**Hand-over after the customer visit: twin-cylinder pneumatic clamping fixture**

The customer trims a black ABS moulding on a bench-top CNC mill and clamps it by hand, unevenly. They want an air-operated fixture with two cylinders. We would build 5 a year.

**The moulding**
- 206 mm long, about 55 g. Its deck is 2.5 mm thick and 37.8 mm across.
- The edge to be pressed is 6.5 mm deep, flush with the deck's top.
- Below the deck: cross ribs with inner faces 70 mm apart, a lengthwise spine 15 mm deep, and two sprung legs 22.5 mm deep near the pressed edge.
- Pressure on the pressed edge: 25 MPa at most.
- Free side play: 0.15 mm each way at most. A small end mill works from above and must not lift it. Nothing may cover more than 1 mm of the deck's edge.

**Air and motion**
- 295 N from each cylinder at 5.5 bar, net of any return spring, at the moulding. Supply peaks at 6.9 bar.
- Stroke 50.8 mm, speed 100 mm/s.
- Cylinders rated for 17 bar and 0 to 93 °C. The shop itself stays below 40 °C.
- Hoses get tugged: allow 20 N. Chips and coolant mist are about.

**The machine**
- The table's two usable 8 mm T-slots are 107.5 mm apart, with M6 T-nuts.
- Footprint within 560 x 200 mm and height within 70 mm above the table, moulding length and hoses apart.
- Total mass under 6 kg.
- Other jobs share the table. Whatever comes off between jobs must weigh under 2.5 kg and return within 0.05 mm without re-indicating.
- A worn cylinder must come out without disturbing the other.

**Who makes it**
A small machining and sheet-metal job shop. It can make no dies or moulds for this, and one fitter assembles each fixture with hand tools.

## Design

**1. What the clamp has to do**

The worst case is 6.9 bar, not 5.5. Both cylinders then push on a thin ABS edge, and the fixture must carry the same force back in a closed loop. The cutter needs the top open, so the moulding is pushed sideways against a fixed nest. Clamps from above would cover the deck. The cylinders lie flat, because a 2 in stroke unit standing upright is already over the 70 mm height.

**2. Bore and type of cylinder**

- A 27 mm (1-1/16 in) bore has 573 mm². At 5.5 bar that gives 315 N, less 19.5 N of spring at the moulding: 295 N. At 6.9 bar it gives 376 N.
- A 7/8 in bore gives only 213 N before the spring.
- A 1-1/4 in bore gives about 527 N at 6.9 bar, which puts 31 MPa on the moulding under the tips of section 3.

Spring return needs one hose per cylinder. Double acting needs two, for a return stroke that moves only the rod. The spring pushes back with 13 N drawn back and 27 N at full stroke. We buy the cylinders complete: stainless tube, aluminium caps, rear pivot, rod end ordered tapped M4.

The tips stop 22.5 mm from the moulding when drawn back. That is the loading gap, and 28.3 mm of stroke remains beyond the clamped position.

**3. Pressing on ABS without marking it**

Each rod gets a turned steel tip with a 6.5 mm flat. The rod axis is 0.8 mm below the deck's top, so part of the flat stands above the edge. Less the key socket, 17 mm² bears: 376 / 17 = 22 MPa. The nose has 0.5 mm of play in its bracket's hole. If it sits at the top, 0.26 mm higher, 16 mm² bears: 376 / 16 = 23.5 MPa.

**4. The nest**

The nest is a milled 6061 block, 69.8 mm wide, so the ribs straddle it with 0.1 mm a side. Tapers lead them on. The deck rests on a seat and the spine on a toe.

The wall takes the thrust on both sides of a 22 mm lip. The lip's 30° undercut reaches 0.6 mm over the deck with 0.1 mm of play, and the moulding goes in and out on a slant. At the pressed edge only friction under the tips resists lifting.

If someone cycles the fixture empty, the rods run to full stroke. Two 14 mm slots in the seat let the tips pass and stop 6 mm short of the slots' ends.

**5. A low thrust line, and a channel for the legs**

The rod axis is 22.2 mm above the base plate and the seat is 20.5 mm up. The legs therefore hang 2 mm below the plate's top. A channel 32.3 mm wide and 4 mm deep clears them.

The alternative is to raise nest and cylinders by 4 mm. That raises the foot bracket's stress from 155 to 185 MPa, so the channel wins. Its 5 mm floor carries the loop's bending: 752 N x 28.7 mm over 101.6 x 5² / 6 = 51 MPa, low for 6061-T6. An M6 screw on each side of the channel holds the plate flat.

**6. Holding the cylinders**

The thrust returns through the nose. A bent 3 mm steel foot bracket takes each nose, clamped by a jam nut.

- Stress at the bracket's screw holes: 376 N x 20.7 mm / (33.5 x 3² / 6) = 155 MPa, against 235 MPa yield. This counts no help from the tail. It is a static check: every clamping loads the holes' edges anew, so their fatigue life must be worked out before release, from the customer's yearly number of mouldings.
- The nose is 12.7 mm long. The nut takes 9.5 mm and the bracket, skimmed at its seat, 2.6 mm.
- Seat and hole are milled true to the foot after bending, because they aim the whole cylinder.

With the nose alone, a 20 N tug at the port, 116 mm back, would put 2.3 N·m on the bracket and move the tail. So the tail's pivot pin is steadied too. A closed clevis cannot take it: the pin is pressed in and 15.9 mm long, and the cheeks stand 10.3 mm apart. The cheeks are therefore separate. One U-shaped centre bracket serves both inner sides, and an outer bracket slides onto each pin afterwards. Their 7 mm holes on a 6.35 mm pin avoid straining the body.

The cylinders have no rod wiper, and an open rod would carry chips into its nose at every return. A bent 3 mm steel cover therefore bridges both rods ahead of the noses, held by two M5 screws. Its top is 7 mm below the moulding's, out of the cutter's way. It ends 27 mm from the pressed edge, where the moulding's legs clear it by 0.9 mm on their slant way out. They pass the drawn-back tips by only 0.4 mm.

**7. Off the table and back again**

Bolting the fixture straight to the T-slots means indicating it each time. Instead a tooling plate stays on the table, 508 x 174 x 12.7 mm, with 140 holes on a 25.4 mm grid, alternately tapped M6 and reamed for 6 mm pins. Other jobs use the same grid. At 19 mm thick the total would reach about 6.3 kg, over the limit.

The base plate, 304.8 x 101.6 x 9 mm, locates on a round and a diamond pin 203.2 mm apart. In aluminium it weighs 0.71 kg. In steel it would weigh 2.1 kg and take the lift-off part to about 3.3 kg. A strap clamps each end.

**8. Air**

Each port faces outward and carries a swivel push-in elbow, so both 1/4 in hoses leave away from the cutter. At 100 mm/s a piston draws 57 cm³/s, which is 4.6 m/s in the hose's 4 mm bore. Valve, regulator and throttle belong to the mill's supply. The fixture itself has no wiring.

**9. Making five a year**

- Tooling plate, base plate, nest (6061-T6) and straps (7075-T6): milled from stock. Nest and straps are tumbled.
- Brackets and rod cover: S235 sheet, laser cut, bent and zinc plated. All bends have a 3 mm inside radius.
- Rod tips: free-cutting steel, turned, socket broached, blackened.
- Bought: cylinders, nose nuts, elbows, hose, pins, screws, washers.

**10. Assembly and service**

1. Press the locating pins and nest dowels into the base plate, and screw the nest on from below.
2. On the bench, fit each cylinder's elbow with PTFE tape and its tip with thread lock.
3. Bolt the tooling plate to the table. The bolt heads are sunk, as the base plate covers one of them.
4. Set the base plate on its pins, push it the same way against them every time, and tighten the two hold-down screws.
5. Screw down the foot brackets and the centre bracket.
6. Pass each nose through its bracket, swing the tail's pin into the centre bracket, and fit the nut.
7. Slide on the outer pivot brackets and screw them down.
8. Screw down the rod cover, then fit the straps and the hoses.
9. Load a moulding with the rods drawn back, and cycle at low pressure first.

To change a cylinder, take off the rod cover, pull the cylinder's hose, remove its outer bracket and nut, and swing it out. The other stays put.

**11. Check against the brief**

| Target | Verdict |
|---|---|
| 295 N each at 5.5 bar, net of spring | Missed by some 5 %: 295 N before seal friction, about 280 N at the moulding. Some 5.8 bar makes it up; to be measured. Question to the customer, to be answered before release: may the regulator stand at 5.8 bar? If not, a larger bore and wider tips must be worked out |
| 25 MPa on the moulding | Met as a mean over the contact: 22 MPa at 6.9 bar, 23.5 MPa with the nose at the top of its hole. Marking at the flat's edges is to be tested |
| Side play 0.15 mm | 0.1 mm nominal; the moulding's own scatter adds to it, so to be tested |
| No lifting | To be tested, above all at the pressed edge |
| Deck cover 1 mm | Met: 0.6 mm |
| Stroke 50.8 mm | Met: 22.5 mm to the moulding and 28.3 mm beyond |
| 100 mm/s | To be set at the throttle and tested |
| 17 bar, 0 to 93 °C | Met by the cylinders' rating. The hoses stop at 10 bar and 60 °C, enough for this shop |
| 20 N hose tug | Carried by the nose nut and the pivot brackets; to be tested |
| Chips and coolant mist | Open. For chips see the weak spots below. Mist is drawn in at each return through the 1.5 mm vent under each tube, onto the grease and a plain steel spring. Before release the cylinders' maker must say whether they stand the coolant; if not, the vents need filters, which the model lacks |
| T-slots 107.5 mm apart | Met: two rows of M6 bolts, 107.5 mm apart |
| 560 x 200 mm, 70 mm high | Met: 508 x 174 mm; 58 mm at the foot brackets, 61 mm at the moulding |
| 6 kg in all, 2.5 kg lifted off | Met by estimate: 4.9 and 2.0 kg |
| Return within 0.05 mm | To be measured: 0.03 mm of pin clearance alone allows about 0.05 mm at the moulding's ends, unless the plate is pushed to the same side of its pins each time |
| Cylinder changed by itself | Met: each has its own foot bracket, nut and outer pivot bracket, and the shared centre bracket stays on |

Weak spots, none of which we accept as it stands. The model still lacks the two-hand control, the pressure switch and the guard that they call for:

- The gap at the tips is unguarded and can trap a finger, so the valve must stand out of reach of it. Before release the mill's supply must get a two-hand control that sends the rods out only while both buttons are held; how the clamp then stays on has to be worked out.
- Loss of air releases the moulding, so a stop must halt the spindle and keep the clamp under pressure. No stop covers a burst or pulled hose, so before release the mill must get a pressure switch behind the throttle that halts the spindle, its setting still to be worked out, and a guard, still to be laid out on the customer's mill, kept shut while the spindle turns, as the moulding is loose until it stands.
- The cylinders have no rod wiper, so chips must be kept off the rods. The cover has to leave the loading gap open: it shields 15.5 mm of rod, from 0.8 mm ahead of the nose, and the return is 22.5 mm, so 7 mm that lay bare during the cut run into the nose. The rods are therefore brushed clean before each return, and the fixture is not released until a test shows that this is enough.

design.py (build123d, millimetres) builds the pieces and their assembly, and ends with product, the parts list, where each made piece names the folder of its shop programs. Part 1 of 2:

FILE: design.py
"""Twin-cylinder pneumatic clamping fixture: two spring-return air cylinders press a moulding against a nest."""
import math

from build123d import *


INCH = 25.4
UP = (Align.CENTER, Align.CENTER, Align.MIN)
EDGE_BREAK = 0.3
LEAD_IN = 0.5

# Threads: major diameter, pitch, tap drill. The cylinders have inch threads; the fixture's own screws are metric
M4, M5, M6 = (4, 0.7, 3.3), (5, 0.8, 4.2), (6, 1, 5)
NOSE_THREAD = (5 / 8 * INCH, INCH / 18)  # 5/8-18 UNF, nose and tang
ROD_THREAD = (7.94, INCH / 24)  # 5/16-24 UNF
PISTON_THREAD = (INCH / 4, INCH / 28)  # 1/4-28 UNF
PORT_THREAD = (10.24, INCH / 27, 8.7)  # 1/8-27 NPT, drawn without its taper
M5_CLEAR, M6_CLEAR = 5.5, 6.6
MOUTH = 0.4  # a tapped mouth is countersunk this much beyond the thread, a side
DOWEL_D, DOWEL_L = 6, 16
DOWEL_PRESS_D, DOWEL_SLIP_D = DOWEL_D - 0.03, DOWEL_D + 0.03

# The moulding that is clamped, measured from the corner of the nest's seat
PART_L, PART_WALL = 206, 2.5
SPINE_X, SPINE_UP, SPINE_DOWN = 27.5, 16, 15
RIB_T, RIB_Y = 2, (36, 79)

# Tooling plate
TOOLING_L, TOOLING_W, TOOLING_T = 20 * INCH, 174, INCH / 2
TOOLING_X, TOOLING_Y = -10, 1
GRID, GRID_COLUMNS, GRID_ROWS = INCH, 20, 7
# The two rows of bolts stand over the outer 8 mm T-slots of the bench mill's table, and go into its own M6 T-nuts
TABLE_BOLT_X, TABLE_BOLT_PITCH, TABLE_BOLT_Y = -GRID, 8 * GRID, (-48, 59.5)
TABLE_BOLT_BORE, TABLE_BOLT_DEPTH, TABLE_BOLT_L = 12, 7, 20
TOOLING_Z = TABLE_BOLT_L + TABLE_BOLT_DEPTH - TOOLING_T  # the bolts reach this far into the slots of the mill's table
TOOLING_TOP = TOOLING_Z + TOOLING_T

# Base plate, with the channel that clears the moulding's legs. A screw on each side of the channel keeps it flat under the thrust, and the straps hold its ends.
BASE_L, BASE_W, BASE_T = 12 * INCH, 4 * INCH, 9
CHANNEL_RIGHT, CHANNEL_DEPTH = -32.7, 4
CHANNEL_LEFT = -65
HOLD_DOWN_COLUMNS = (7, 11)  # tapped holes of the grid's middle row: one screw through the nest, one behind the foot brackets
LOCATOR_COLUMNS = (6, 14)  # reamed holes of that row: a round pin under the nest and a diamond pin between the cylinders
DIAMOND_L, DIAMOND_LAND = 7, 2  # its shank is ground to m6, like the dowels
NEST_X = -102.2
BASE_TOP = TOOLING_TOP + BASE_T
FLOOR_T = BASE_T - CHANNEL_DEPTH

# Nest, measured from its back and its underside
NEST_L, NEST_WALL = 42, 8.5
RIB_PLAY = 0.1  # a side; the moulding's own scatter
NEST_W = 2 * (RIB_Y[0] - RIB_T / 2 - RIB_PLAY)
SEAT_H, SEAT_END = 20.5, 33.5
NEST_H, TOE_H = SEAT_H + PART_WALL, SEAT_H - SPINE_DOWN
TOE_L = 47  # the toe carries the spine, and reaches on between the legs
TOE_R, TOE_R_Y = 7.5, 24.5  # its corners clear the legs
RAMP_H, RAMP_ANGLE = 1.2, 30  # lifts a moulding that is laid short of the toe
TAPER_H, TAPER_ANGLE, TAPER_FROM, TAPER_R = 4, 30, 14, 1  # the seat's ends lead the ribs in
CATCH_W, CATCH_BACK, CATCH_H = 22, 4.5, 2.5  # the lip on the wall
CATCH_OVER, CATCH_PLAY, CATCH_ANGLE = 0.6, 0.1, 30  # its undercut keeps the deck down against the cutter's pull
UNDERCUT_D, UNDERCUT_L = 16, 29
UNDERCUT_X = NEST_WALL - (PART_WALL + CATCH_PLAY) * math.tan(math.radians(CATCH_ANGLE))
ROD_WAY_W, ROD_WAY_DEPTH, ROD_WAY_AT = 14, 5.5, 19  # clears the tips when the nest is empty
HEAD_WAY_W, HEAD_WAY_H = 12, 10.5  # for the head of the hold-down screw
NEST_SCREWS = [(25, -24), (25, 24)]
NEST_DOWELS = [(12, -14), (12, 20)]  # unevenly set, so that the nest goes on one way only
NEST_TAP_DEPTH, NEST_DRILL_DEPTH, DOWEL_HOLE_DEPTH = 9.5, 12, 9
DOWEL_SLOT_L, DOWEL_BELOW = 2, 0.2  # the second dowel stands in a slot, so that the pair never binds
SUNK_HEAD_D, SUNK_BELOW = 11.2, 1  # for ISO 10642 M5

# Straps, measured from the nose and from its underside
STRAP_L, STRAP_W, STRAP_T = 80, INCH, 11
STRAP_NOSE_L, STRAP_STEP, STRAP_X = 12, 3.5, 141.5
SLOT_FROM, SLOT_TO, SLOT_W = 16.5, 43, 7
HEEL_AT, HEEL_SCREW_L = 70.5, 20
STRAP_TOP = STRAP_T - STRAP_STEP
STRAP_COLUMNS = (3, 17)
WASHER_D, WASHER_BORE, WASHER_T = INCH, 7.1, 1.6

# Cylinders: catalogue units, greased and rolled shut by their maker. x runs from the front cap's shoulder toward the tang
AXIS_Y, AXIS_H = 22.5, 22.2
AXIS_Z = BASE_TOP + AXIS_H
BORE, BODY_D, BODY_L = 27, 28.5, 123
STROKE = 2 * INCH
TRAVEL = 22.5  # out to the moulding
FLANGE_L, REAR_CAP_L = 2.4, 14.2
TUBE_L = BODY_L - FLANGE_L - REAR_CAP_L
SPIGOT_D, FRONT_SPIGOT_L, REAR_SPIGOT_L = BORE - 0.04, 7.6, 6.3
BEAD_AT, BEAD_R, BEAD_DEPTH = 2.4, 1.5, 0.5  # the rolled bead, from the tube's end
LIP_L, LIP_DEPTH = 0.9, 0.4  # the tube's end is rolled down as well
BORE_LEAD_DEPTH = 0.25  # a 15 degree cone under each lip lets the U-cup in unhurt
VENT_D, VENT_AT = 1.5, 12  # underneath
NOSE_L, PILOT_L, RELIEF_W, RELIEF_D, THREAD_CHAMFER = INCH / 2, 2.3, 2.5, 13.8, 1
NUT_AF, NUT_T, NUT_ROLLS = 15 / 16 * INCH, 9.5, (0, 30)  # 5/8-18 jam nut
BUSHING_BORE, BUSHING_D, BUSHING_L = 7.98, 9.57, INCH / 2
BUSHING_SEAT_D, NOSE_LIP_D, NOSE_LIP_L = 9.52, 8.4, 1.2
POCKET_D, POCKET_FLOOR = 19.5, 3  # spring pocket
TANG_L, TANG_W, PIN_AT = 17, 9.5, 8.7
PIN_D, PIN_L, PIN_SEAT_D = INCH / 4, 5 / 8 * INCH, 6.32  # 1/4 x 5/8 in dowel
PORT_AT, PORT_FACE_D, PORT_FACE_R = 6.8, 11.5, 13  # ahead of the rear shoulder
PORT_TAP_DEPTH, PORT_DRILL_DEPTH = 8, 13
PLENUM_D, PLENUM_DEPTH, AIRWAY_D = 14, 4, 5
BREAKAWAY_W, BREAKAWAY_DEPTH = 3, 0.8  # slot that lets air behind the seated piston
PIN_X = BODY_L + PIN_AT
PORT_X = BODY_L - PORT_AT
REAR_STOP_X = BODY_L - REAR_CAP_L - REAR_SPIGOT_L

# Piston, U-cup and rod
PISTON_D, PISTON_L, PISTON_RECESS = BORE - 0.1, 11, 3
BOSS_D, BOSS_L = 12, 3
CUP_GROOVE_D, CUP_GROOVE_W, CUP_GROOVE_AT = 20.6, 4, 4.5  # for a 1-1/16 x 13/16 x 1/8 in U-cup
CUP_H, CUP_HEEL, CUP_LIP, CUP_SQUEEZE = 3.2, 1.3, 0.8, 0.3
ROD_D, ROD_THREAD_L, ROD_CHAMFER = ROD_THREAD[0], INCH / 2, 0.7
ROD_STAND, FLATS_L, FLATS_AF, ROD_ROLL = 3, 4, INCH / 4, -30  # the flats take a plain 1/4 in spanner
STUD_RELIEF_W, STUD_RELIEF_D, RIVET_H = 1.5, 5.1, 1
ROD_FRONT_X = -NOSE_L - ROD_STAND - ROD_THREAD_L  # drawn back
ROD_SHOULDER = REAR_STOP_X - PISTON_L + PISTON_RECESS - ROD_FRONT_X
ROD_L = REAR_STOP_X + BOSS_L - ROD_FRONT_X
TIP_D, TIP_H, TIP_RIM, TIP_FLAT_D = 10.5, 5, 1.5, 6.5  # the flat keeps the pressure on the moulding under 25 MPa
TIP_KEY, TIP_KEY_DEPTH, TIP_PILOT_DEPTH = 2.5, 2, 2.8  # hexagon socket, with room for the broach's chips
TIP_STUD_L, TIP_RELIEF_W, TIP_RELIEF_D = 7.5, 1.5, 3.1
TIP_TAP_DEPTH, TIP_DRILL_DEPTH = 9.5, 12

# Return spring: 13 N drawn back, 27 N at full stroke. Its guide keeps it from buckling, and is the forward stop.
SPRING_D, SPRING_WIRE, SPRING_COILS, SPRING_FREE = 18, 1.2, 16, 137
GUIDE_D, GUIDE_BORE, GUIDE_FLANGE_D, GUIDE_FLANGE_T = 14.5, 8.2, 19, 2
GUIDE_L = ROD_FRONT_X + ROD_SHOULDER - STROKE - POCKET_FLOOR
SPRING_L = GUIDE_L + STROKE - TRAVEL - GUIDE_FLANGE_T
SPRING_RATE = 81500 * SPRING_WIRE**4 / (8 * (SPRING_D - SPRING_WIRE) ** 3 * SPRING_COILS)

# Brackets
SHEET, BEND_R = 3, 3
BEND_TOP = SHEET + BEND_R
CORNER_R = 2
FOOT_W, FOOT_L, FOOT_SIDE_H, FOOT_CROWN_R = 44.5, 22.5, 12, 14.3
FOOT_SCREW_X, FOOT_SCREW_Y = 12.3, 17.5
# The foot bracket aims the cylinder, so its seat and nose hole are milled true to its foot after bending. The pin then stands within 0.3 of its height,
# the cheeks' holes within 0.25, and nose hole and pin holes together give 0.59.
SKIM, SKIM_FROM = 0.4, 7.5
NOSE_HOLE_D = 16.4  # for the 5/8 in pilot
CHEEK_R, CHEEK_BACK, CHEEK_SIDE_H, PIN_HOLE_D = 7, 20.3, 6.5, 7
CHEEK_GAP = TANG_W / 2 + 0.4
PIVOT_FOOT_W, PIVOT_SCREW_Y, PIVOT_SCREW_X = 20.2, 14.5, (-1, 14.3)
WEB_BACK, WEB_NOTCH_H = 8.5, 9  # the centre bracket's web stops short of the strap
CENTRE_W = 2 * (AXIS_Y - CHEEK_GAP)
SWING_IN = 4.5  # degrees, at which a cylinder's body passes the centre bracket
BRACKET_SCREW_L, NEST_SCREW_L, STRAP_SCREW_L = 10, 16, 30

# Rod cover, ahead of the noses. It ends where the moulding's legs pass on their way out
COVER_X, COVER_L, COVER_H = -21.25, 15.5, 32
COVER_SIDE, COVER_FOOT, COVER_SCREW_Y = 35, 49.5, 44

# Swivel push-in elbow, 1/8 NPT to 1/4 in tube, measured from the cylinder's axis and from the stud's
STUD_FROM, HEX_FROM, HEX_TO, HEX_AF = 7.5, 16.5, 20.5, 7 / 16 * INCH
ELBOW_R, ELBOW_LEG_D, ELBOW_BORE = 33.8, 8.6, 4
SWIVEL_D, SWIVEL_L = 7, 5
SWIVEL_CORD, SWIVEL_GLAND_D, SWIVEL_GLAND_W = 1, 5.4, 1.4
SOCKET_D, SOCKET_FROM, SOCKET_TO = 11.5, 7, 19
COLLET_D, COLLET_FROM, COLLAR_D, COLLAR_TO = 8.6, 13, 10.8, 23.8
JAW_BITE, JAW_L, JAW_SLIT, JAW_BARB = 0.15, 1.5, 0.8, 0.4
GLAND_FROM, GLAND_W, SEAL_CORD = 10.3, 2, 1.4
HOSE_D, HOSE_STOP, HOSE_STRAIGHT = INCH / 4, 8, 26
FAR_ELBOW_TILT = 15
NEAR_HOSE_BENDS = [(60, 15), (-400, 12)]  # radius, angle
FAR_HOSE_BENDS = [(-700, 3), (-150, 28)]
NEAR_HOSE_ROLL = 45

# The moulding's place, and its other features
PART_X, PART_Z = NEST_X + NEST_WALL, BASE_TOP + SEAT_H
PART_W = ROD_FRONT_X - TRAVEL - TIP_H - PART_X
PART_BOSS_Y, PART_BOSS_Z, PART_BOSS_D, PART_BOSS_X = 89.5, (12, -12), 7.5, (8, 42.5)
LEG_Y, LEG_W = 24, 4
RIB_OUTLINE = [(0, 0), (20, -10), (SPINE_X, -10), (SPINE_X, 0), (PART_W, 0), (PART_W, 11), (32, SPINE_UP), (23, SPINE_UP), (0, 5)]
LEG_OUTLINE = [(33, 0), (34, -12), (37, -22.5), (44, -22.5), (44, -20.5), (39, -20), (36.5, -12), (35.5, 0)]
SKIRT_L, SKIRT_H = 198, 4
BAY_X, BAY_W, BAY_H, BAY_PITCH, POST_D = 23, 22, 8, 23, 10  # the middle of the moulding
EYE_X, EYE_Y, EYE_L, EYE_W = 15, 43, 6, 4
LIFT_OUT = 45
LIFT_WAY = [math.sin(math.radians(CATCH_ANGLE)), 0, math.cos(math.radians(CATCH_ANGLE))]  # out from under the lip

BAR, PEAK_BAR, RATED_BAR = 5.5, 6.9, 17
PISTON_AREA = math.pi * BORE**2 / 4


def grid_point(column, row):
    return (column - (GRID_COLUMNS - 1) / 2) * GRID, (row - (GRID_ROWS - 1) / 2) * GRID


GRID_TAPPED, GRID_REAMED = ([grid_point(c, r) for r in range(GRID_ROWS) for c in range(GRID_COLUMNS) if (c + r) % 2 == odd] for odd in (0, 1))
TABLE_BOLTS = [(TABLE_BOLT_X + k * TABLE_BOLT_PITCH, y) for y in TABLE_BOLT_Y for k in (-1, 0, 1)]
FOOT_SCREWS = [(FOOT_SCREW_X, side * AXIS_Y + way * FOOT_SCREW_Y) for side in (-1, 1) for way in (-1, 1)]
PIVOT_SCREWS = [(PIN_X + x, side * (AXIS_Y + CHEEK_GAP + PIVOT_SCREW_Y)) for side in (-1, 1) for x in PIVOT_SCREW_X]
COVER_SCREWS = [(COVER_X, side * COVER_SCREW_Y) for side in (-1, 1)]
BRACKET_SCREWS = FOOT_SCREWS + PIVOT_SCREWS + [(PIN_X, 0)] + COVER_SCREWS
BASE_NEST_SCREWS, BASE_DOWELS = ([(NEST_X + x, y) for x, y in holes] for holes in (NEST_SCREWS, NEST_DOWELS))
STRAP_SCREWS, HOLD_DOWNS, LOCATORS = ([(TOOLING_X + grid_point(column, 0)[0], TOOLING_Y) for column in columns] for columns in (STRAP_COLUMNS, HOLD_DOWN_COLUMNS, LOCATOR_COLUMNS))
NEST_HOLD_DOWN = (HOLD_DOWNS[0][0] - NEST_X, TOOLING_Y)


def half_section(*points):
    """Half section of a round piece about Z, from (radius, z) corners."""
    with BuildSketch(Plane.XZ) as section:
        Polygon(*points, align=None)
    return section.sketch


def drilled(d, depth, point=118):
    """Half section of a drilled blind hole that runs along +Z from z = 0."""
    return half_section((0, 0), (d / 2, 0), (d / 2, depth), (0, depth + d / 2 / math.tan(math.radians(point / 2))))


def blind_hole(d, depth, tap=None, tap_depth=0):
    """A blind hole along +Z with its countersunk mouth, to be subtracted."""
    mouth = (tap or d) / 2
    with BuildPart() as hole:
        revolve(drilled(d, depth), Axis.Z)
        Cone(mouth + MOUTH, mouth, MOUTH, align=UP)
        if tap:
            Cylinder(tap / 2, tap_depth, align=UP)
    return hole.part


def rims(part, radius):
    """The circular edges of that radius."""
    return [e for e in part.edges().filter_by(GeomType.CIRCLE) if abs(e.radius - radius) < 1e-4]


def end_rim(part, radius, which):
    """The lowest (0) or highest (-1) of them."""
    return ShapeList(rims(part, radius)).sort_by(Axis.Z)[which]


def make_tooling_plate():
    with BuildPart() as plate:
        Box(TOOLING_L, TOOLING_W, TOOLING_T, align=UP)
        chamfer(plate.edges().filter_by(Axis.Z, reverse=True), EDGE_BREAK)
        with Locations((0, 0, TOOLING_T)):
            with Locations(*GRID_TAPPED):
                CounterSinkHole(M6[0] / 2, M6[0] / 2 + MOUTH, TOOLING_T, 90)
            with Locations(*GRID_REAMED):
                Hole(DOWEL_SLIP_D / 2, TOOLING_T)
            with Locations(*TABLE_BOLTS):
                CounterBoreHole(M6_CLEAR / 2, TABLE_BOLT_BORE / 2, TABLE_BOLT_DEPTH, TOOLING_T)
    return plate.part


def make_base_plate():
    with BuildPart() as plate:
        Box(BASE_L, BASE_W, BASE_T, align=UP)
        chamfer(plate.edges().filter_by(Axis.Z, reverse=True), EDGE_BREAK)
        with Locations(((CHANNEL_LEFT + CHANNEL_RIGHT) / 2, 0, FLOOR_T)):
            Box(CHANNEL_RIGHT - CHANNEL_LEFT, BASE_W, CHANNEL_DEPTH, align=UP, mode=Mode.SUBTRACT)
        with Locations(*[(x, y, BASE_T) for x, y in BRACKET_SCREWS]):
            CounterSinkHole(M5[0] / 2, M5[0] / 2 + MOUTH, BASE_T, 90)
        with Locations(*[(x, y, BASE_T) for x, y in BASE_DOWELS]):
            CounterSinkHole(DOWEL_PRESS_D / 2, DOWEL_PRESS_D / 2 + MOUTH, BASE_T, 90)
        with Locations(*[(x, y, BASE_T) for x, y in HOLD_DOWNS]):
            Hole(M6_CLEAR / 2, BASE_T)
        with Locations(*[Location((x, y, 0), (180, 0, 0)) for x, y in LOCATORS]):
            CounterSinkHole(DOWEL_PRESS_D / 2, DOWEL_PRESS_D / 2 + MOUTH, BASE_T, 90)
        with Locations(*[Location((x, y, 0), (180, 0, 0)) for x, y in BASE_NEST_SCREWS]):
            CounterSinkHole(M5_CLEAR / 2, SUNK_HEAD_D / 2 + SUNK_BELOW, BASE_T, 90)
    return plate.part


def lean(height, angle):
    """How far a face that stands at this angle to the upright moves aside over this height."""
    return height * math.tan(math.radians(angle))


def sloped_slot(length, bottom_r, top_r, height):
    """A slot along X with round ends and sloping sides, from z = 0 up, to be subtracted."""
    with BuildPart() as slot:
        with BuildSketch(Plane.YZ):
            Polygon((-bottom_r, 0), (bottom_r, 0), (top_r, height), (-top_r, height), align=None)
        extrude(amount=length / 2, both=True)
        with Locations((-length / 2, 0), (length / 2, 0)):
            Cone(bottom_r, top_r, height, align=UP)
    return slot.part


def make_nest():
    """The deck lies on the seat and the spine on the toe, the ribs straddle the ends, and the wall takes the thrust on both sides of its lip."""
    screw_hole, dowel_hole = blind_hole(M5[2], NEST_DRILL_DEPTH, M5[0], NEST_TAP_DEPTH), blind_hole(DOWEL_SLIP_D, DOWEL_HOLE_DEPTH)
    top, nose = NEST_H + CATCH_H, NEST_WALL + CATCH_OVER
    undercut = sloped_slot(UNDERCUT_L, UNDERCUT_D / 2, UNDERCUT_D / 2 - lean(top - SEAT_H, CATCH_ANGLE), top - SEAT_H)
    taper = sloped_slot(NEST_L - TAPER_FROM, TAPER_R, TAPER_R + lean(TAPER_H, TAPER_ANGLE), TAPER_H)
    with BuildPart() as nest:
        with BuildSketch(Plane.XZ):
            Polygon((0, 0), (TOE_L, 0), (TOE_L, TOE_H - RAMP_H), (TOE_L - lean(RAMP_H, 90 - RAMP_ANGLE), TOE_H), (SEAT_END, TOE_H), (SEAT_END, SEAT_H),
                    (NEST_WALL, SEAT_H), (NEST_WALL, NEST_H), (0, NEST_H), align=None)
        extrude(amount=NEST_W / 2, both=True)
        with BuildSketch():
            with Locations(*[(NEST_L + TOE_R, side * (TOE_R_Y + NEST_W / 2)) for side in (-1, 1)]):
                SlotCenterToCenter(NEST_W, 2 * TOE_R, rotation=90)
        extrude(amount=TOE_H, mode=Mode.SUBTRACT)
        chamfer([edge for edge in nest.edges().group_by(Axis.Z)[-1] if edge.center().X < NEST_WALL - EDGE_BREAK], EDGE_BREAK)
        with BuildSketch(Plane.XZ):
            Polygon((CATCH_BACK, SEAT_H), (nose, SEAT_H), (nose, top - lean(CATCH_OVER, 90 - TAPER_ANGLE)), (NEST_WALL, top), (CATCH_BACK, top), align=None)
        extrude(amount=CATCH_W / 2, both=True)
        with Locations(Location((UNDERCUT_X + UNDERCUT_D / 2, 0, SEAT_H), (0, 0, 90))):
            add(undercut, mode=Mode.SUBTRACT)
        with Locations(*[((TAPER_FROM + NEST_L) / 2, side * (NEST_W / 2 + TAPER_R), SEAT_H - TAPER_H) for side in (-1, 1)]):
            add(taper, mode=Mode.SUBTRACT)
        with BuildSketch(Plane.XY.offset(SEAT_H)):
            with Locations((NEST_L, -AXIS_Y), (NEST_L, AXIS_Y)):
                SlotCenterToCenter(2 * (NEST_L - ROD_WAY_AT), ROD_WAY_W)
        extrude(amount=-ROD_WAY_DEPTH, mode=Mode.SUBTRACT)
        with BuildSketch(Plane.XY.offset(SEAT_H)):
            with Locations((NEST_L, NEST_HOLD_DOWN[1])):
                SlotCenterToCenter(2 * (NEST_L - NEST_HOLD_DOWN[0]), HEAD_WAY_W)
        extrude(amount=HEAD_WAY_H - SEAT_H, mode=Mode.SUBTRACT)
        with Locations((*NEST_HOLD_DOWN, HEAD_WAY_H)):
            Hole(M6_CLEAR / 2, HEAD_WAY_H)
        with Locations(*NEST_SCREWS):
            add(screw_hole, mode=Mode.SUBTRACT)
        with Locations(NEST_DOWELS[0]):
            add(dowel_hole, mode=Mode.SUBTRACT)
        with BuildSketch():
            with Locations(NEST_DOWELS[1]):
                SlotCenterToCenter(DOWEL_SLOT_L, DOWEL_SLIP_D, rotation=90)
        extrude(amount=DOWEL_HOLE_DEPTH, mode=Mode.SUBTRACT)
    return nest.part


def make_strap():
    with BuildPart() as strap:
        with BuildSketch(Plane.XZ):
            Polygon((0, 0), (STRAP_NOSE_L, 0), (STRAP_NOSE_L, -STRAP_STEP), (STRAP_L, -STRAP_STEP), (STRAP_L, STRAP_TOP), (0, STRAP_TOP), align=None)
        extrude(amount=STRAP_W / 2, both=True)
        chamfer(strap.edges().group_by(Axis.Z)[-1], EDGE_BREAK)
        with BuildSketch(Plane.XY.offset(STRAP_TOP)):
            with Locations(((SLOT_FROM + SLOT_TO) / 2, 0)):
                SlotCenterToCenter(SLOT_TO - SLOT_FROM, SLOT_W)
        extrude(amount=-STRAP_T, mode=Mode.SUBTRACT)
        with Locations((HEEL_AT, 0, STRAP_TOP)):
            CounterSinkHole(M6[0] / 2, M6[0] / 2 + MOUTH, STRAP_T, 90)
    return strap.part


def crown_tangent(radius, x, side_h):
    """Where a line from the top of a straight side touches a crown about the cylinder's axis."""
    dz = side_h - AXIS_H
    angle = math.atan2(dz, x) + math.copysign(math.acos(radius / math.hypot(x, dz)), x)
    return radius * math.cos(angle), AXIS_H + radius * math.sin(angle)


def crowned(radius, left, right, side_h):
    """Outline of an upright, from the plate up: straight sides, then tangents to the crown."""
    start, end = crown_tangent(radius, left, side_h), crown_tangent(radius, right, side_h)
    knee = [(left, side_h)] if -left > radius else []
    with BuildSketch() as outline:
        with BuildLine():
            Polyline(start, *knee, (left, 0), (right, 0), (right, side_h), end)
            ThreePointArc(end, (0, AXIS_H + radius), start)
        make_face()
    return outline.sketch


def bent_section(*points):
    """A strip of sheet bent at each inner point of its middle line."""
    with BuildSketch() as section:
        with BuildLine():
            FilletPolyline(*points, radius=BEND_R + SHEET / 2)
        trace(line_width=SHEET)
    return section.sketch


def make_foot_bracket():
    """From the milled seat of the cylinder's shoulder."""
    section = bent_section((FOOT_L, SHEET / 2), (SKIM - SHEET / 2, SHEET / 2), (SKIM - SHEET / 2, AXIS_H + FOOT_CROWN_R + 1))
    outline = crowned(FOOT_CROWN_R, -FOOT_W / 2, FOOT_W / 2, FOOT_SIDE_H)
    with BuildPart() as bracket:
        extrude(Plane.XZ * section, FOOT_W / 2, both=True)
        extrude(Plane.YZ * outline, FOOT_L, both=True, mode=Mode.INTERSECT)
        fillet(bracket.edges().filter_by(Axis.Z).group_by(Axis.X)[-1], CORNER_R)
        with Locations((0, 0, SKIM_FROM)):
            Box(SHEET, FOOT_W, AXIS_H + FOOT_CROWN_R, align=(Align.MIN, Align.CENTER, Align.MIN), mode=Mode.SUBTRACT)
        with Locations(Plane.YZ * Location((0, AXIS_H))):
            Hole(NOSE_HOLE_D / 2, SHEET)
        with Locations((FOOT_SCREW_X, -FOOT_SCREW_Y, SHEET), (FOOT_SCREW_X, FOOT_SCREW_Y, SHEET)):
            Hole(M5_CLEAR / 2, SHEET)
    return bracket.part


def make_near_pivot_bracket():
    section = bent_section((-PIVOT_FOOT_W, SHEET / 2), (-SHEET / 2, SHEET / 2), (-SHEET / 2, AXIS_H + CHEEK_R + 1))
    outline = crowned(CHEEK_R, -CHEEK_R, CHEEK_BACK, CHEEK_SIDE_H)
    with BuildPart() as bracket:
        extrude(Plane.YZ * section, CHEEK_BACK, both=True)
        extrude(Plane.XZ * outline, PIVOT_FOOT_W, both=True, mode=Mode.INTERSECT)
        fillet(bracket.edges().filter_by(Axis.Z).group_by(Axis.Y)[0], CORNER_R)
        with Locations(Plane.XZ * Location((0, AXIS_H))):
            Hole(PIN_HOLE_D / 2, SHEET)
        with Locations(*[(x, -PIVOT_SCREW_Y, SHEET) for x in PIVOT_SCREW_X]):
            Hole(M5_CLEAR / 2, SHEET)
    return bracket.part


def make_far_pivot_bracket():
    near = make_near_pivot_bracket()
    with BuildPart() as bracket:
        mirror(near, Plane.XZ)
    return bracket.part


def make_centre_pivot_bracket():
    """The inner cheeks of both cylinders, on one web."""
    y, top = (CENTRE_W - SHEET) / 2, AXIS_H + CHEEK_R + 1
    section = bent_section((-y, top), (-y, SHEET / 2), (y, SHEET / 2), (y, top))
    outline = crowned(CHEEK_R, -CHEEK_R, CHEEK_BACK, CHEEK_SIDE_H)
    with BuildPart() as bracket:
        extrude(Plane.YZ * section, CHEEK_BACK, both=True)
        extrude(Plane.XZ * outline, CENTRE_W, both=True, mode=Mode.INTERSECT)
        with BuildSketch(Plane.XZ) as notch:
            with Locations((WEB_BACK, WEB_NOTCH_H)):
                Rectangle(CHEEK_BACK, 2 * WEB_NOTCH_H, align=(Align.MIN, Align.MAX))
            fillet(notch.vertices(), CORNER_R)
        extrude(amount=CENTRE_W, both=True, mode=Mode.SUBTRACT)
        with Locations(Plane.XZ * Location((0, AXIS_H))):
            Hole(PIN_HOLE_D / 2, CENTRE_W)
        with Locations((0, 0, SHEET)):
            Hole(M5_CLEAR / 2, SHEET)
    return bracket.part


def make_rod_cover():
    """A bridge that keeps chips off both rods."""
    side, roof, middle = COVER_SIDE - SHEET / 2, COVER_H - SHEET / 2, COVER_H / 2
    bridge = bent_section((side, middle), (side, roof), (-side, roof), (-side, middle))
    feet = [bent_section((way * COVER_FOOT, SHEET / 2), (way * side, SHEET / 2), (way * side, middle)) for way in (-1, 1)]
    with BuildPart() as cover:
        for section in (bridge, *feet):
            extrude(Plane.YZ * section, COVER_L / 2, both=True)
        uprights = cover.edges().filter_by(Axis.Z).group_by(Axis.Y)
        fillet([*uprights[0], *uprights[-1]], CORNER_R)
        with Locations((0, -COVER_SCREW_Y, SHEET), (0, COVER_SCREW_Y, SHEET)):
            Hole(M5_CLEAR / 2, SHEET)
    return cover.part


def rolling_grooves(shoulder, way):
    """Half section of the two grooves in a cap's spigot that the tube is rolled into."""
    with BuildSketch(Plane.XZ) as grooves:
        with Locations((BORE / 2 - BEAD_DEPTH + BEAD_R, shoulder + way * BEAD_AT)):
            Circle(BEAD_R)
        with Locations((BORE / 2, shoulder + way * LIP_L / 2)):
            Rectangle(2 * LIP_DEPTH, LIP_L)
    return grooves.sketch


def make_cylinder_tube():
    """As rolled into the caps."""
    inner, outer = BORE / 2, BODY_D / 2
    centre = inner - BEAD_DEPTH + BEAD_R
    with BuildPart() as tube:
        with BuildSketch(Plane.XZ):
            with Locations((centre, BEAD_AT), (centre, TUBE_L - BEAD_AT)):
                Circle(BEAD_R)
            Rectangle(outer, TUBE_L, align=Align.MIN, mode=Mode.INTERSECT)
            lip = inner - LIP_DEPTH
            Polygon((outer - LIP_DEPTH, 0), (outer, LIP_L), (outer, TUBE_L - LIP_L), (outer - LIP_DEPTH, TUBE_L),
                    (lip + BORE_LEAD_DEPTH, TUBE_L), (inner, TUBE_L - LIP_L), (inner, LIP_L), (lip + BORE_LEAD_DEPTH, 0), align=None)
            with Locations((centre, BEAD_AT), (centre, TUBE_L - BEAD_AT)):
                Circle(BEAD_R - (outer - inner), mode=Mode.SUBTRACT)
        revolve(axis=Axis.Z)
        with Locations(Location((outer, 0, VENT_AT), (0, 90, 0))):
            Hole(VENT_D / 2, VENT_D)
    return tube.part


def make_front_cap():
    nose, end = NOSE_THREAD[0] / 2, FLANGE_L + FRONT_SPIGOT_L
    body = half_section((NOSE_LIP_D / 2, -NOSE_L), (nose, -NOSE_L), (nose, -PILOT_L - RELIEF_W), (RELIEF_D / 2, -PILOT_L - RELIEF_W), (RELIEF_D / 2, -PILOT_L), (nose, -PILOT_L),
                        (nose, 0), (BODY_D / 2, 0), (BODY_D / 2, FLANGE_L), (SPIGOT_D / 2, FLANGE_L), (SPIGOT_D / 2, end), (NOSE_LIP_D / 2, end))
    grooves = rolling_grooves(FLANGE_L, 1)
    with BuildPart() as cap:
        revolve(body, Axis.Z)
        with Locations((0, 0, end)):
            CounterBoreHole(BUSHING_SEAT_D / 2, POCKET_D / 2, end - POCKET_FLOOR, end + NOSE_L - NOSE_LIP_L)
        chamfer(end_rim(cap, nose, 0), THREAD_CHAMFER)
        chamfer([end_rim(cap, SPIGOT_D / 2, -1), end_rim(cap, POCKET_D / 2, -1)], LEAD_IN)
        chamfer([*rims(cap, BODY_D / 2), end_rim(cap, BUSHING_SEAT_D / 2, -1)], EDGE_BREAK)
        revolve(grooves, Axis.Z, mode=Mode.SUBTRACT)
    return cap.part


def make_rear_cap():
    """From the rear shoulder; the port looks along -Y."""
    tang, face = NOSE_THREAD[0] / 2, -REAR_CAP_L - REAR_SPIGOT_L
    body = half_section((0, face), (SPIGOT_D / 2, face), (SPIGOT_D / 2, -REAR_CAP_L), (BODY_D / 2, -REAR_CAP_L), (BODY_D / 2, 0),
                        (RELIEF_D / 2, 0), (RELIEF_D / 2, RELIEF_W), (tang, RELIEF_W), (tang, TANG_L), (0, TANG_L))
    grooves, airway = rolling_grooves(-REAR_CAP_L, -1), drilled(AIRWAY_D, -face - PORT_AT)
    port = blind_hole(PORT_THREAD[2], PORT_DRILL_DEPTH, PORT_THREAD[0], PORT_TAP_DEPTH)
    with BuildPart() as cap:
        revolve(body, Axis.Z)
        chamfer(end_rim(cap, tang, -1), THREAD_CHAMFER)
        chamfer(end_rim(cap, SPIGOT_D / 2, 0), LEAD_IN)
        chamfer(rims(cap, BODY_D / 2), EDGE_BREAK)
        revolve(grooves, Axis.Z, mode=Mode.SUBTRACT)
        with Locations((0, -TANG_W), (0, TANG_W)):
            Box(2 * tang, TANG_W, TANG_L, align=UP, mode=Mode.SUBTRACT)
        with Locations(Location((0, -TANG_W / 2, PIN_AT), (90, 0, 0))):
            CounterSinkHole(PIN_SEAT_D / 2, PIN_SEAT_D / 2 + MOUTH, TANG_W, 90)
        with Locations((0, 0, face)):
            Cylinder(PLENUM_D / 2, PLENUM_DEPTH, align=UP, mode=Mode.SUBTRACT)
            Box(BORE, BREAKAWAY_W, BREAKAWAY_DEPTH, align=UP, mode=Mode.SUBTRACT)
        revolve(Pos(0, 0, face) * airway, Axis.Z, mode=Mode.SUBTRACT)
        with Locations(Location((0, -PORT_FACE_R, -PORT_AT), (-90, 0, 0))):
            Cylinder(PORT_FACE_D / 2, BODY_D, align=(Align.CENTER, Align.CENTER, Align.MAX), mode=Mode.SUBTRACT)
            add(port, mode=Mode.SUBTRACT)
    return cap.part


def make_piston():
    groove_end = CUP_GROOVE_AT + CUP_GROOVE_W
    body = half_section((0, PISTON_RECESS), (POCKET_D / 2, PISTON_RECESS), (POCKET_D / 2, 0), (PISTON_D / 2, 0), (PISTON_D / 2, CUP_GROOVE_AT), (CUP_GROOVE_D / 2, CUP_GROOVE_AT),
                        (CUP_GROOVE_D / 2, groove_end), (PISTON_D / 2, groove_end), (PISTON_D / 2, PISTON_L), (BOSS_D / 2, PISTON_L), (BOSS_D / 2, PISTON_L + BOSS_L), (0, PISTON_L + BOSS_L))
    with BuildPart() as piston:
        revolve(body, Axis.Z)
        chamfer([end_rim(piston, PISTON_D / 2, 0), end_rim(piston, PISTON_D / 2, -1), end_rim(piston, BOSS_D / 2, -1)], LEAD_IN)
        with Locations((0, 0, PISTON_L + BOSS_L)):
            CounterSinkHole(PISTON_THREAD[0] / 2, PISTON_THREAD[0] / 2 + RIVET_H, PISTON_L + BOSS_L, 90)
    return piston.part


def make_piston_rod():
    """As riveted over in the piston."""
    stud, relief_end = PISTON_THREAD[0] / 2, ROD_SHOULDER + STUD_RELIEF_W
    body = half_section((0, 0), (ROD_D / 2, 0), (ROD_D / 2, ROD_SHOULDER), (STUD_RELIEF_D / 2, ROD_SHOULDER), (STUD_RELIEF_D / 2, relief_end), (stud, relief_end),
                        (stud, ROD_L - RIVET_H), (stud + RIVET_H, ROD_L), (0, ROD_L))
    tip_hole = blind_hole(M4[2], TIP_DRILL_DEPTH, M4[0], TIP_TAP_DEPTH)
    with BuildPart() as rod:
        revolve(body, Axis.Z)
        chamfer(end_rim(rod, ROD_D / 2, 0), ROD_CHAMFER)
        add(tip_hole, mode=Mode.SUBTRACT)
        with Locations((0, -FLATS_AF, ROD_THREAD_L), (0, FLATS_AF, ROD_THREAD_L)):
            Box(ROD_D, FLATS_AF, FLATS_L, align=UP, mode=Mode.SUBTRACT)
    return rod.part


def dome_radius():
    """Radius of the tip's dome, which leaves the rim at a tangent."""
    across, high = (TIP_D - TIP_FLAT_D) / 2, TIP_H - TIP_RIM
    return (across**2 + high**2) / (2 * across)


def make_rod_tip():
    pilot = drilled(TIP_KEY, TIP_PILOT_DEPTH)
    with BuildPart() as tip:
        with BuildSketch(Plane.XZ):
            with BuildLine():
                Polyline((TIP_D / 2, -TIP_RIM), (TIP_D / 2, 0), (TIP_RELIEF_D / 2, 0), (TIP_RELIEF_D / 2, TIP_RELIEF_W), (M4[0] / 2, TIP_RELIEF_W),
                         (M4[0] / 2, TIP_STUD_L), (0, TIP_STUD_L), (0, -TIP_H), (TIP_FLAT_D / 2, -TIP_H))
                RadiusArc((TIP_FLAT_D / 2, -TIP_H), (TIP_D / 2, -TIP_RIM), -dome_radius())
            make_face()
        revolve(axis=Axis.Z)
        chamfer(end_rim(tip, M4[0] / 2, -1), LEAD_IN)
        revolve(Pos(0, 0, -TIP_H) * pilot, Axis.Z, mode=Mode.SUBTRACT)
        with BuildSketch(Plane.XY.offset(-TIP_H)):
            RegularPolygon(TIP_KEY / 2, 6, major_radius=False)
        extrude(amount=TIP_KEY_DEPTH, mode=Mode.SUBTRACT)
    return tip.part


def make_spring_guide():
    with BuildPart() as guide:
        Cylinder(GUIDE_D / 2, GUIDE_L, align=UP)
        with Locations((0, 0, GUIDE_L - GUIDE_FLANGE_T)):
            Cylinder(GUIDE_FLANGE_D / 2, GUIDE_FLANGE_T, align=UP)
        Hole(GUIDE_BORE / 2)
        chamfer([end_rim(guide, GUIDE_D / 2, 0), end_rim(guide, GUIDE_FLANGE_D / 2, -1)], LEAD_IN)
        chamfer(rims(guide, GUIDE_BORE / 2), MOUTH)
    return guide.part


def sleeve(outside, inside, length, edge=0):
    with BuildPart() as ring:
        Cylinder(outside / 2, length, align=UP)
        if edge:
            chamfer(rims(ring, outside / 2), edge)
        if inside:
            Hole(inside / 2)
    return ring.part


def make_return_spring():
    return sleeve(SPRING_D, SPRING_D - 2 * SPRING_WIRE, SPRING_L)


def make_rod_bushing():
    return sleeve(BUSHING_D, BUSHING_BORE, BUSHING_L, EDGE_BREAK)


def make_pivot_pin():
    return sleeve(PIN_D, 0, PIN_L, LEAD_IN)


def make_nest_dowel():
    return sleeve(DOWEL_D, 0, DOWEL_L, DOWEL_D / 10)


def make_diamond_pin():
    """Its free end bears along Y only, so that it never fights the round pin."""
    blank = make_nest_dowel()
    with BuildPart() as pin:
        add(blank)
        with BuildSketch():
            Circle(DOWEL_D)
            Polygon((DIAMOND_LAND / 2, -DOWEL_D / 2), (DOWEL_D / 2 - LEAD_IN, 0), (DIAMOND_LAND / 2, DOWEL_D / 2),
                    (-DIAMOND_LAND / 2, DOWEL_D / 2), (LEAD_IN - DOWEL_D / 2, 0), (-DIAMOND_LAND / 2, -DOWEL_D / 2), align=None, mode=Mode.SUBTRACT)
        extrude(amount=DIAMOND_L, mode=Mode.SUBTRACT)
    return pin.part


def make_strap_washer():
    return sleeve(WASHER_D, WASHER_BORE, WASHER_T)


def make_piston_u_cup():
    """The lips look toward the port, and press on the bore and on the groove's floor."""
    inner, outer = CUP_GROOVE_D / 2, BORE / 2
    middle = (inner + outer) / 2
    section = half_section((inner, 0), (outer - CUP_SQUEEZE, 0), (outer + CUP_SQUEEZE, CUP_H), (outer + CUP_SQUEEZE - CUP_LIP, CUP_H), (middle + CUP_LIP / 2, CUP_HEEL),
                           (middle - CUP_LIP / 2, CUP_HEEL), (inner - CUP_SQUEEZE + CUP_LIP, CUP_H), (inner - CUP_SQUEEZE, CUP_H))
    with BuildPart() as cup:
        revolve(section, Axis.Z)
    return cup.part


def hexagon(across_flats, z0, z1):
    """A hexagon with its corners chamfered at 30 degrees."""
    flat, corner = across_flats / 2, across_flats / math.sqrt(3)
    drop = (corner - flat) * math.tan(math.radians(30))
    turned = half_section((0, z0), (flat - 0.1, z0), (corner + 0.1, z0 + drop), (corner + 0.1, z1 - drop), (flat - 0.1, z1), (0, z1))
    with BuildPart() as body:
        with BuildSketch(Plane.XY.offset(z0)):
            RegularPolygon(flat, 6, major_radius=False)
        extrude(amount=z1 - z0)
        revolve(turned, Axis.Z, mode=Mode.INTERSECT)
    return body.part


def make_nose_nut():
    blank = hexagon(NUT_AF, 0, NUT_T)
    with BuildPart() as nut:
        add(blank)
        Hole(NOSE_THREAD[0] / 2)
        chamfer(rims(nut, NOSE_THREAD[0] / 2), LEAD_IN)
    return nut.part


def make_elbow_stud():
    flats = hexagon(HEX_AF, HEX_FROM, HEX_TO)
    with BuildPart() as stud:
        with Locations((0, 0, STUD_FROM)):
            Cylinder(PORT_THREAD[0] / 2, HEX_FROM - STUD_FROM, align=UP)
        chamfer(end_rim(stud, PORT_THREAD[0] / 2, 0), LEAD_IN)
        add(flats)
        with Locations((0, 0, HEX_TO)):
            CounterBoreHole(ELBOW_BORE / 2, SWIVEL_D / 2, SWIVEL_L, HEX_TO)
    return stud.part


def make_elbow_body():
    """The leg stands on the stud along Z; the socket looks along +X."""
    socket = Plane((0, 0, ELBOW_R), z_dir=(1, 0, 0))
    with BuildPart() as elbow:
        with Locations((0, 0, HEX_TO - SWIVEL_L)):
            Cylinder(SWIVEL_D / 2, SWIVEL_L, align=UP)
        with Locations((0, 0, HEX_TO - SWIVEL_L / 2)):
            Cylinder(SWIVEL_D / 2, SWIVEL_GLAND_W, mode=Mode.SUBTRACT)
            Cylinder(SWIVEL_GLAND_D / 2, SWIVEL_GLAND_W)
        with BuildLine() as way:
            FilletPolyline((0, 0, HEX_TO), (0, 0, ELBOW_R), (SOCKET_FROM, 0, ELBOW_R), radius=ELBOW_LEG_D / 2 + 0.1)
        with BuildSketch(Plane.XY.offset(HEX_TO)):
            Circle(ELBOW_LEG_D / 2)
        sweep(path=way.line)
        with Locations(socket.offset(SOCKET_FROM)):
            Cylinder(SOCKET_D / 2, SOCKET_TO - SOCKET_FROM, align=UP)
        fillet(rims(elbow, SOCKET_D / 2), LEAD_IN)
        with BuildLine() as airway:
            FilletPolyline((0, 0, HEX_TO - SWIVEL_L), (0, 0, ELBOW_R), (HOSE_STOP, 0, ELBOW_R), radius=ELBOW_LEG_D / 2 + 0.1)
        with BuildSketch(Plane.XY.offset(HEX_TO - SWIVEL_L)):
            Circle(ELBOW_BORE / 2)
        sweep(path=airway.line, mode=Mode.SUBTRACT)
        with Locations(socket.offset(SOCKET_TO)):
            CounterBoreHole(HOSE_D / 2, COLLET_D / 2, SOCKET_TO - COLLET_FROM, SOCKET_TO - HOSE_STOP)
        with Locations(socket.offset(COLLET_FROM)):
            Cylinder(COLLET_D / 2 + JAW_BARB, JAW_L, align=UP, mode=Mode.SUBTRACT)
        with Locations(socket.offset(GLAND_FROM)):
            Cylinder(COLLET_D / 2, GLAND_W, align=UP, mode=Mode.SUBTRACT)
    return elbow.part


def make_elbow_collet():
    """Grips the hose; pressing its collar frees it."""
    neck, rim = SOCKET_TO + 0.8, COLLAR_TO - 2
    section = half_section((HOSE_D / 2, COLLET_FROM + JAW_L), (HOSE_D / 2 - JAW_BITE, COLLET_FROM), (COLLET_D / 2, COLLET_FROM),
                           (COLLET_D / 2 + JAW_BARB, COLLET_FROM + JAW_L), (COLLET_D / 2, COLLET_FROM + JAW_L), (COLLET_D / 2, neck), (COLLAR_D / 2, neck), (COLLAR_D / 2, rim),
                           (COLLET_D / 2, rim), (COLLET_D / 2, COLLAR_TO), (HOSE_D / 2, COLLAR_TO))
    with BuildPart() as collet:
        revolve(section, Axis.Z)
        chamfer([*rims(collet, COLLAR_D / 2), end_rim(collet, HOSE_D / 2, -1)], EDGE_BREAK)
        with Locations((0, 0, COLLET_FROM)):
            for angle in (0, 90):
                Box(COLLAR_D, JAW_SLIT, SOCKET_TO - COLLET_FROM - 1, rotation=(0, 0, angle), align=UP, mode=Mode.SUBTRACT)
    return collet.part


def make_elbow_o_ring():
    with BuildPart() as ring:
        Torus((HOSE_D + COLLET_D) / 4, SEAL_CORD / 2)
    return ring.part


def make_swivel_o_ring():
    with BuildPart() as ring:
        Torus((SWIVEL_D + SWIVEL_GLAND_D) / 4, SWIVEL_CORD / 2)
    return ring.part


def hose_way(bends):
    with BuildLine(Plane.XZ) as way:
        run = Line((0, HOSE_STOP), (0, HOSE_STRAIGHT))
        for radius, angle in bends:
            run = JernArc(run @ 1, run % 1, abs(radius), math.copysign(angle, radius))
    return way.wire()


def hose(bends):
    way = hose_way(bends)
    with BuildPart() as tube:
        with BuildSketch(Plane.XY.offset(HOSE_STOP)):
            Circle(HOSE_D / 2)
            Circle(ELBOW_BORE / 2, mode=Mode.SUBTRACT)
        sweep(path=way)
    return tube.part


def make_near_hose():
    return hose(NEAR_HOSE_BENDS)


def make_far_hose():
    return hose(FAR_HOSE_BENDS)


def screw(d, length, head_d, head_h, kind, key):
    """A standard screw with its socket or cross recess."""
    r, top = head_d / 2, 0 if kind == "countersunk" else head_h
    head = {"cap": [(d / 2, 0), (r, 0), (r, top - d / 10), (r - d / 10, top)], "countersunk": [(d / 2, -head_h), (r, 0)],
            "button": [(d / 2, 0), (r, 0), (r, 0.15 * top)], "pan": [(d / 2, 0), (r, 0), (r, 0.42 * top)]}[kind]
    with BuildPart() as part:
        with BuildSketch(Plane.XZ):
            with BuildLine():
                Polyline((0, top), (0, -length), (d / 2 - 0.6, -length), (d / 2, 0.6 - length), *head)
                crown = head[-1]
                if kind in ("button", "pan"):
                    crown = (r * (0.45 if kind == "button" else 0.55), top)
                    RadiusArc(head[-1], crown, -r)
                Line(crown, (0, top))
            make_face()
        revolve(axis=Axis.Z)
        with BuildSketch(Plane.XY.offset(top)):
            if kind == "pan":
                Rectangle(key, 1)
                Rectangle(1, key)
            else:
                RegularPolygon(key / 2, 6, major_radius=False)
        extrude(amount=-0.6 * head_h, mode=Mode.SUBTRACT)
    return part.part


def make_bracket_screw():
    return screw(M5[0], BRACKET_SCREW_L, 9.5, 3.7, "pan", 4.8)


def make_nest_screw():
    return screw(M5[0], NEST_SCREW_L, SUNK_HEAD_D, 3.1, "countersunk", 3)


def make_strap_screw():
    return screw(M6[0], STRAP_SCREW_L, 10.5, 3.3, "button", 4)


def make_heel_screw():
    return screw(M6[0], HEEL_SCREW_L, 10.5, 3.3, "button", 4)


def make_table_bolt():
    return screw(M6[0], TABLE_BOLT_L, 10, 6, "cap", 5)


def make_workpiece():
    """The customer's moulding: a deck on a spine, with ribs, end bosses and two sprung legs."""
    end = PART_L / 2
    with BuildPart() as part:
        Box(PART_W, PART_L, PART_WALL, align=(Align.MIN, Align.CENTER, Align.MIN))
        with Locations((PART_W, 0, 0)):
            Box(PART_WALL, SKIRT_L, SKIRT_H, align=(Align.MAX, Align.CENTER, Align.MAX))
        with BuildSketch(Plane.YZ.offset(SPINE_X)):
            half = [(PART_BOSS_Y, -SPINE_DOWN), (end - 1, -5), (end - 1, 5), (PART_BOSS_Y, SPINE_UP)]
            Polygon(*half, *[(-y, z) for y, z in half[::-1]], align=None)
        extrude(amount=PART_WALL / 2, both=True)
        with BuildSketch(*[Plane.XZ.offset(side * y) for y in RIB_Y for side in (-1, 1)]):
            Polygon(*RIB_OUTLINE, align=None)
        extrude(amount=RIB_T / 2, both=True)
        with BuildSketch(Plane.YZ.offset(PART_BOSS_X[0])):
            with Locations(*[(side * PART_BOSS_Y, z) for side in (-1, 1) for z in PART_BOSS_Z]):
                Circle(PART_BOSS_D / 2)
                Circle(PART_BOSS_D / 5, mode=Mode.SUBTRACT)
        extrude(amount=PART_BOSS_X[1] - PART_BOSS_X[0])
        with BuildSketch(Plane.XZ.offset(LEG_Y), Plane.XZ.offset(-LEG_Y)):
            Polygon(*LEG_OUTLINE, align=None)
        extrude(amount=LEG_W / 2, both=True)
        with BuildSketch(Plane.XY.offset(PART_WALL)):
            with Locations((BAY_X, 0)):
                Rectangle(BAY_W, 2 * RIB_Y[0])
                with GridLocations(0, BAY_PITCH, 1, 3):
                    Rectangle(BAY_W - 2 * RIB_T, BAY_PITCH - RIB_T, mode=Mode.SUBTRACT)
        extrude(amount=BAY_H)
        with Locations((SPINE_X, 0, PART_WALL)):
            Cylinder(POST_D / 2, SPINE_UP, align=UP)
        with Locations((SPINE_X, 0, PART_WALL + SPINE_UP)):
            Hole(POST_D / 4, POST_D)
        with BuildSketch():
            with Locations((EYE_X, -EYE_Y), (EYE_X, EYE_Y)):
                SlotOverall(EYE_L, EYE_W)
        extrude(amount=PART_WALL, mode=Mode.SUBTRACT)
    return part.part


def on_axis(side, x, roll=0):
    """On a cylinder's axis, with the piece's Z along +X."""
    return Location((x, side * AXIS_Y, AXIS_Z), (0, 90, 0)) * Rot(0, 0, roll)


def at_port(side):
    """On the port's axis, with Z outward and X along the hose."""
    return Location((PORT_X, side * AXIS_Y, AXIS_Z), (-90 * side, 0, 0)) * Rot(0, 0, -FAR_ELBOW_TILT if side > 0 else 0)


def at_socket(side, roll=0):
    return at_port(side) * Location((0, 0, ELBOW_R), (0, 90, 0)) * Rot(0, 0, roll)


def thread(size, male, start, end):
    return {"male": male, "d": size[0], "pitch": size[1], "from": [0, 0, start], "to": [0, 0, end]}


def thrust(bar):
    """Force of one rod on the moulding, less the spring, in newtons; the U-cup's friction takes some 5 % more."""
    return round(bar / 10 * PISTON_AREA - SPRING_RATE * (SPRING_FREE - SPRING_L))

SIDES = (-1, 1)  # near, far
ROD_X = ROD_FRONT_X - TRAVEL
PISTON_X = ROD_X + ROD_SHOULDER - PISTON_RECESS
GUIDE_X = ROD_X + ROD_SHOULDER - GUIDE_L
HOSE_PLACES = (at_socket(-1, NEAR_HOSE_ROLL), at_socket(1, 90))

if __name__ == "__main__":
    strap, washer, strap_screw, heel_screw = make_strap(), make_strap_washer(), make_strap_screw(), make_heel_screw()
    table_bolt, bracket_screw, nest_screw, dowel = make_table_bolt(), make_bracket_screw(), make_nest_screw(), make_nest_dowel()
    foot, nut, pin, bushing = make_foot_bracket(), make_nose_nut(), make_pivot_pin(), make_rod_bushing()
    tube, front_cap, rear_cap = make_cylinder_tube(), make_front_cap(), make_rear_cap()
    rod, piston, cup, tip = make_piston_rod(), make_piston(), make_piston_u_cup(), make_rod_tip()
    spring, guide = make_return_spring(), make_spring_guide()
    stud, elbow, collet = make_elbow_stud(), make_elbow_body(), make_elbow_collet()
    o_ring, swivel_ring = make_elbow_o_ring(), make_swivel_o_ring()
    assembly = Compound(children=[
        Location((TOOLING_X, TOOLING_Y, TOOLING_Z)) * make_tooling_plate(),  # Tooling plate-1
        *[Location((TOOLING_X + x, TOOLING_Y + y, TOOLING_TOP - TABLE_BOLT_DEPTH)) * table_bolt for x, y in TABLE_BOLTS],  # Table bolt
        Location((0, 0, TOOLING_TOP)) * make_base_plate(),  # Base plate-1
        *[Location((side * STRAP_X, TOOLING_Y, BASE_TOP), (0, 0, 90 - 90 * side)) * strap for side in SIDES],  # Strap
        *[Location((x, y, BASE_TOP + STRAP_TOP)) * washer for x, y in STRAP_SCREWS],  # Strap washer
        *[Location((x, y, BASE_TOP + STRAP_TOP + WASHER_T)) * strap_screw for x, y in STRAP_SCREWS],  # Strap screw
        *[Location((side * (STRAP_X + HEEL_AT), TOOLING_Y, TOOLING_TOP + HEEL_SCREW_L)) * heel_screw for side in SIDES],  # Heel screw
        Location((*LOCATORS[0], BASE_TOP - DOWEL_BELOW - DOWEL_L)) * dowel,  # Base dowel-1
        Location((*LOCATORS[1], BASE_TOP - DOWEL_BELOW - DOWEL_L)) * make_diamond_pin(),  # Diamond pin-1
        Location((*HOLD_DOWNS[0], BASE_TOP + HEAD_WAY_H)) * strap_screw,  # Nest hold-down screw-1
        Location((*HOLD_DOWNS[1], BASE_TOP)) * table_bolt,  # Base hold-down screw-1
        Location((NEST_X, 0, BASE_TOP)) * make_nest(),  # Nest-1
        *[Location((x, y, TOOLING_TOP + DOWEL_BELOW)) * dowel for x, y in BASE_DOWELS],  # Nest dowel
        *[Location((x, y, TOOLING_TOP + SUNK_BELOW), (180, 0, 0)) * nest_screw for x, y in BASE_NEST_SCREWS],  # Nest screw
        *[Location((0, side * AXIS_Y, BASE_TOP)) * foot for side in SIDES],  # Foot bracket
        Location((PIN_X, -AXIS_Y - CHEEK_GAP, BASE_TOP)) * make_near_pivot_bracket(),  # Near pivot bracket-1
        Location((PIN_X, AXIS_Y + CHEEK_GAP, BASE_TOP)) * make_far_pivot_bracket(),  # Far pivot bracket-1
        Location((PIN_X, 0, BASE_TOP)) * make_centre_pivot_bracket(),  # Centre pivot bracket-1
        Location((COVER_X, 0, BASE_TOP)) * make_rod_cover(),  # Rod cover-1
        *[Location((x, y, BASE_TOP + SHEET)) * bracket_screw for x, y in BRACKET_SCREWS],  # Bracket screw
        *[on_axis(side, SKIM - SHEET - NUT_T, roll) * nut for side, roll in zip(SIDES, NUT_ROLLS)],  # Nose nut
        *[on_axis(side, 0) * front_cap for side in SIDES],  # Front cap
        *[on_axis(side, NOSE_LIP_L - NOSE_L) * bushing for side in SIDES],  # Rod bushing
        *[on_axis(side, FLANGE_L) * tube for side in SIDES],  # Cylinder tube
        *[on_axis(side, BODY_L, 90 + 90 * side) * rear_cap for side in SIDES],  # Rear cap
        *[Location((PIN_X, side * AXIS_Y + PIN_L / 2, AXIS_Z), (90, 0, 0)) * pin for side in SIDES],  # Pivot pin
        *[on_axis(side, ROD_X, ROD_ROLL) * rod for side in SIDES],  # Piston rod
        *[on_axis(side, ROD_X) * tip for side in SIDES],  # Rod tip
        *[on_axis(side, PISTON_X) * piston for side in SIDES],  # Piston
        *[on_axis(side, PISTON_X + CUP_GROOVE_AT) * cup for side in SIDES],  # Piston U-cup seal
        *[on_axis(side, GUIDE_X) * guide for side in SIDES],  # Spring guide
        *[on_axis(side, POCKET_FLOOR) * spring for side in SIDES],  # Return spring
        *[at_port(side) * stud for side in SIDES],  # Elbow stud
        *[at_port(side) * elbow for side in SIDES],  # Elbow body
        *[at_socket(side) * collet for side in SIDES],  # Elbow collet
        *[at_socket(side) * Pos(0, 0, GLAND_FROM + GLAND_W / 2) * o_ring for side in SIDES],  # Elbow O-ring
        *[at_port(side) * Pos(0, 0, HEX_TO - SWIVEL_L / 2) * swivel_ring for side in SIDES],  # Swivel O-ring
        HOSE_PLACES[0] * make_near_hose(),  # Near hose-1
        HOSE_PLACES[1] * make_far_hose(),  # Far hose-1
        Location((PART_X, 0, PART_Z)) * make_workpiece(),  # Workpiece-1
    ])

    ALUMINIUM = {"material": "aluminium 6061-T6", "finish": "aluminium"}
    PLATED = {"material": "mild steel S235", "finish": "zinc steel"}
    CYLINDER = "round-body air cylinder 1-1/16 in bore x 2 in stroke, spring return, rear pivot, 1/8 NPT port, rod end tapped M4, greased for life, 17 bar"
    ELBOW = "swivel push-in elbow fitting 1/8 NPT x 1/4 in tube, 20 bar"
    HOSE = {"bought": "polyurethane air hose 1/4 in x 4 mm bore, 10 bar", "material": "TPU", "finish": "#3f7fd6 plastic", "tube": HOSE_D}
    CYLINDERS = [("near", 1, -1), ("far", 2, 1)]
    CYLINDER_FIXED = ("Cylinder tube", "Front cap", "Rear cap", "Rod bushing", "Pivot pin", "Return spring")
    CYLINDER_MOVING = ("Piston rod", "Piston", "Piston U-cup seal", "Spring guide")

    def cylinder_steps(name, n, side):
        """Fits elbow and tip to a cylinder on the bench; a spanner on the flats holds the rod."""
        outward = [0, side, 0]
        return [
            {"group": f"{name} cylinder", "steps": [
                {"put": [f"{part}-{n}" for part in (*CYLINDER_FIXED, *CYLINDER_MOVING)]},
                {"put": [f"Elbow stud-{n}", f"Elbow body-{n}", f"Elbow collet-{n}", f"Elbow O-ring-{n}", f"Swivel O-ring-{n}"], "from": outward, "travel": 12},
                {"put": [f"Rod tip-{n}"], "from": [-1, 0, 0], "travel": 12}]},
        ]

    def swing_in(name, side):
        """A cylinder goes in, and is changed, by itself: nose first through its foot bracket, then its tail swings the pin into the centre bracket."""
        angle = math.radians(side * SWING_IN)
        return {"put": [f"@{name} cylinder"], "turn": {"at": [0, side * (AXIS_Y + BODY_D / 2), AXIS_Z], "axis": [0, 0, 1], "angle": side * SWING_IN},
                "from": [math.cos(angle), math.sin(angle), 0], "travel": 65}

    def numbered(name, *numbers):
        return [f"{name}-{n}" for n in numbers]

    def hose_mouth(place, bends):
        return list((place * Location(hose_way(bends) @ 0.98)).position)

    product = {
        "name": "Twin-cylinder pneumatic clamping fixture",
        "yearly": 5,
        "pieces": {
            "Tooling plate": {"folder": "tooling_plate", **ALUMINIUM},
            "Base plate": {"folder": "base_plate", **ALUMINIUM},
            "Nest": {"folder": "nest", **ALUMINIUM},
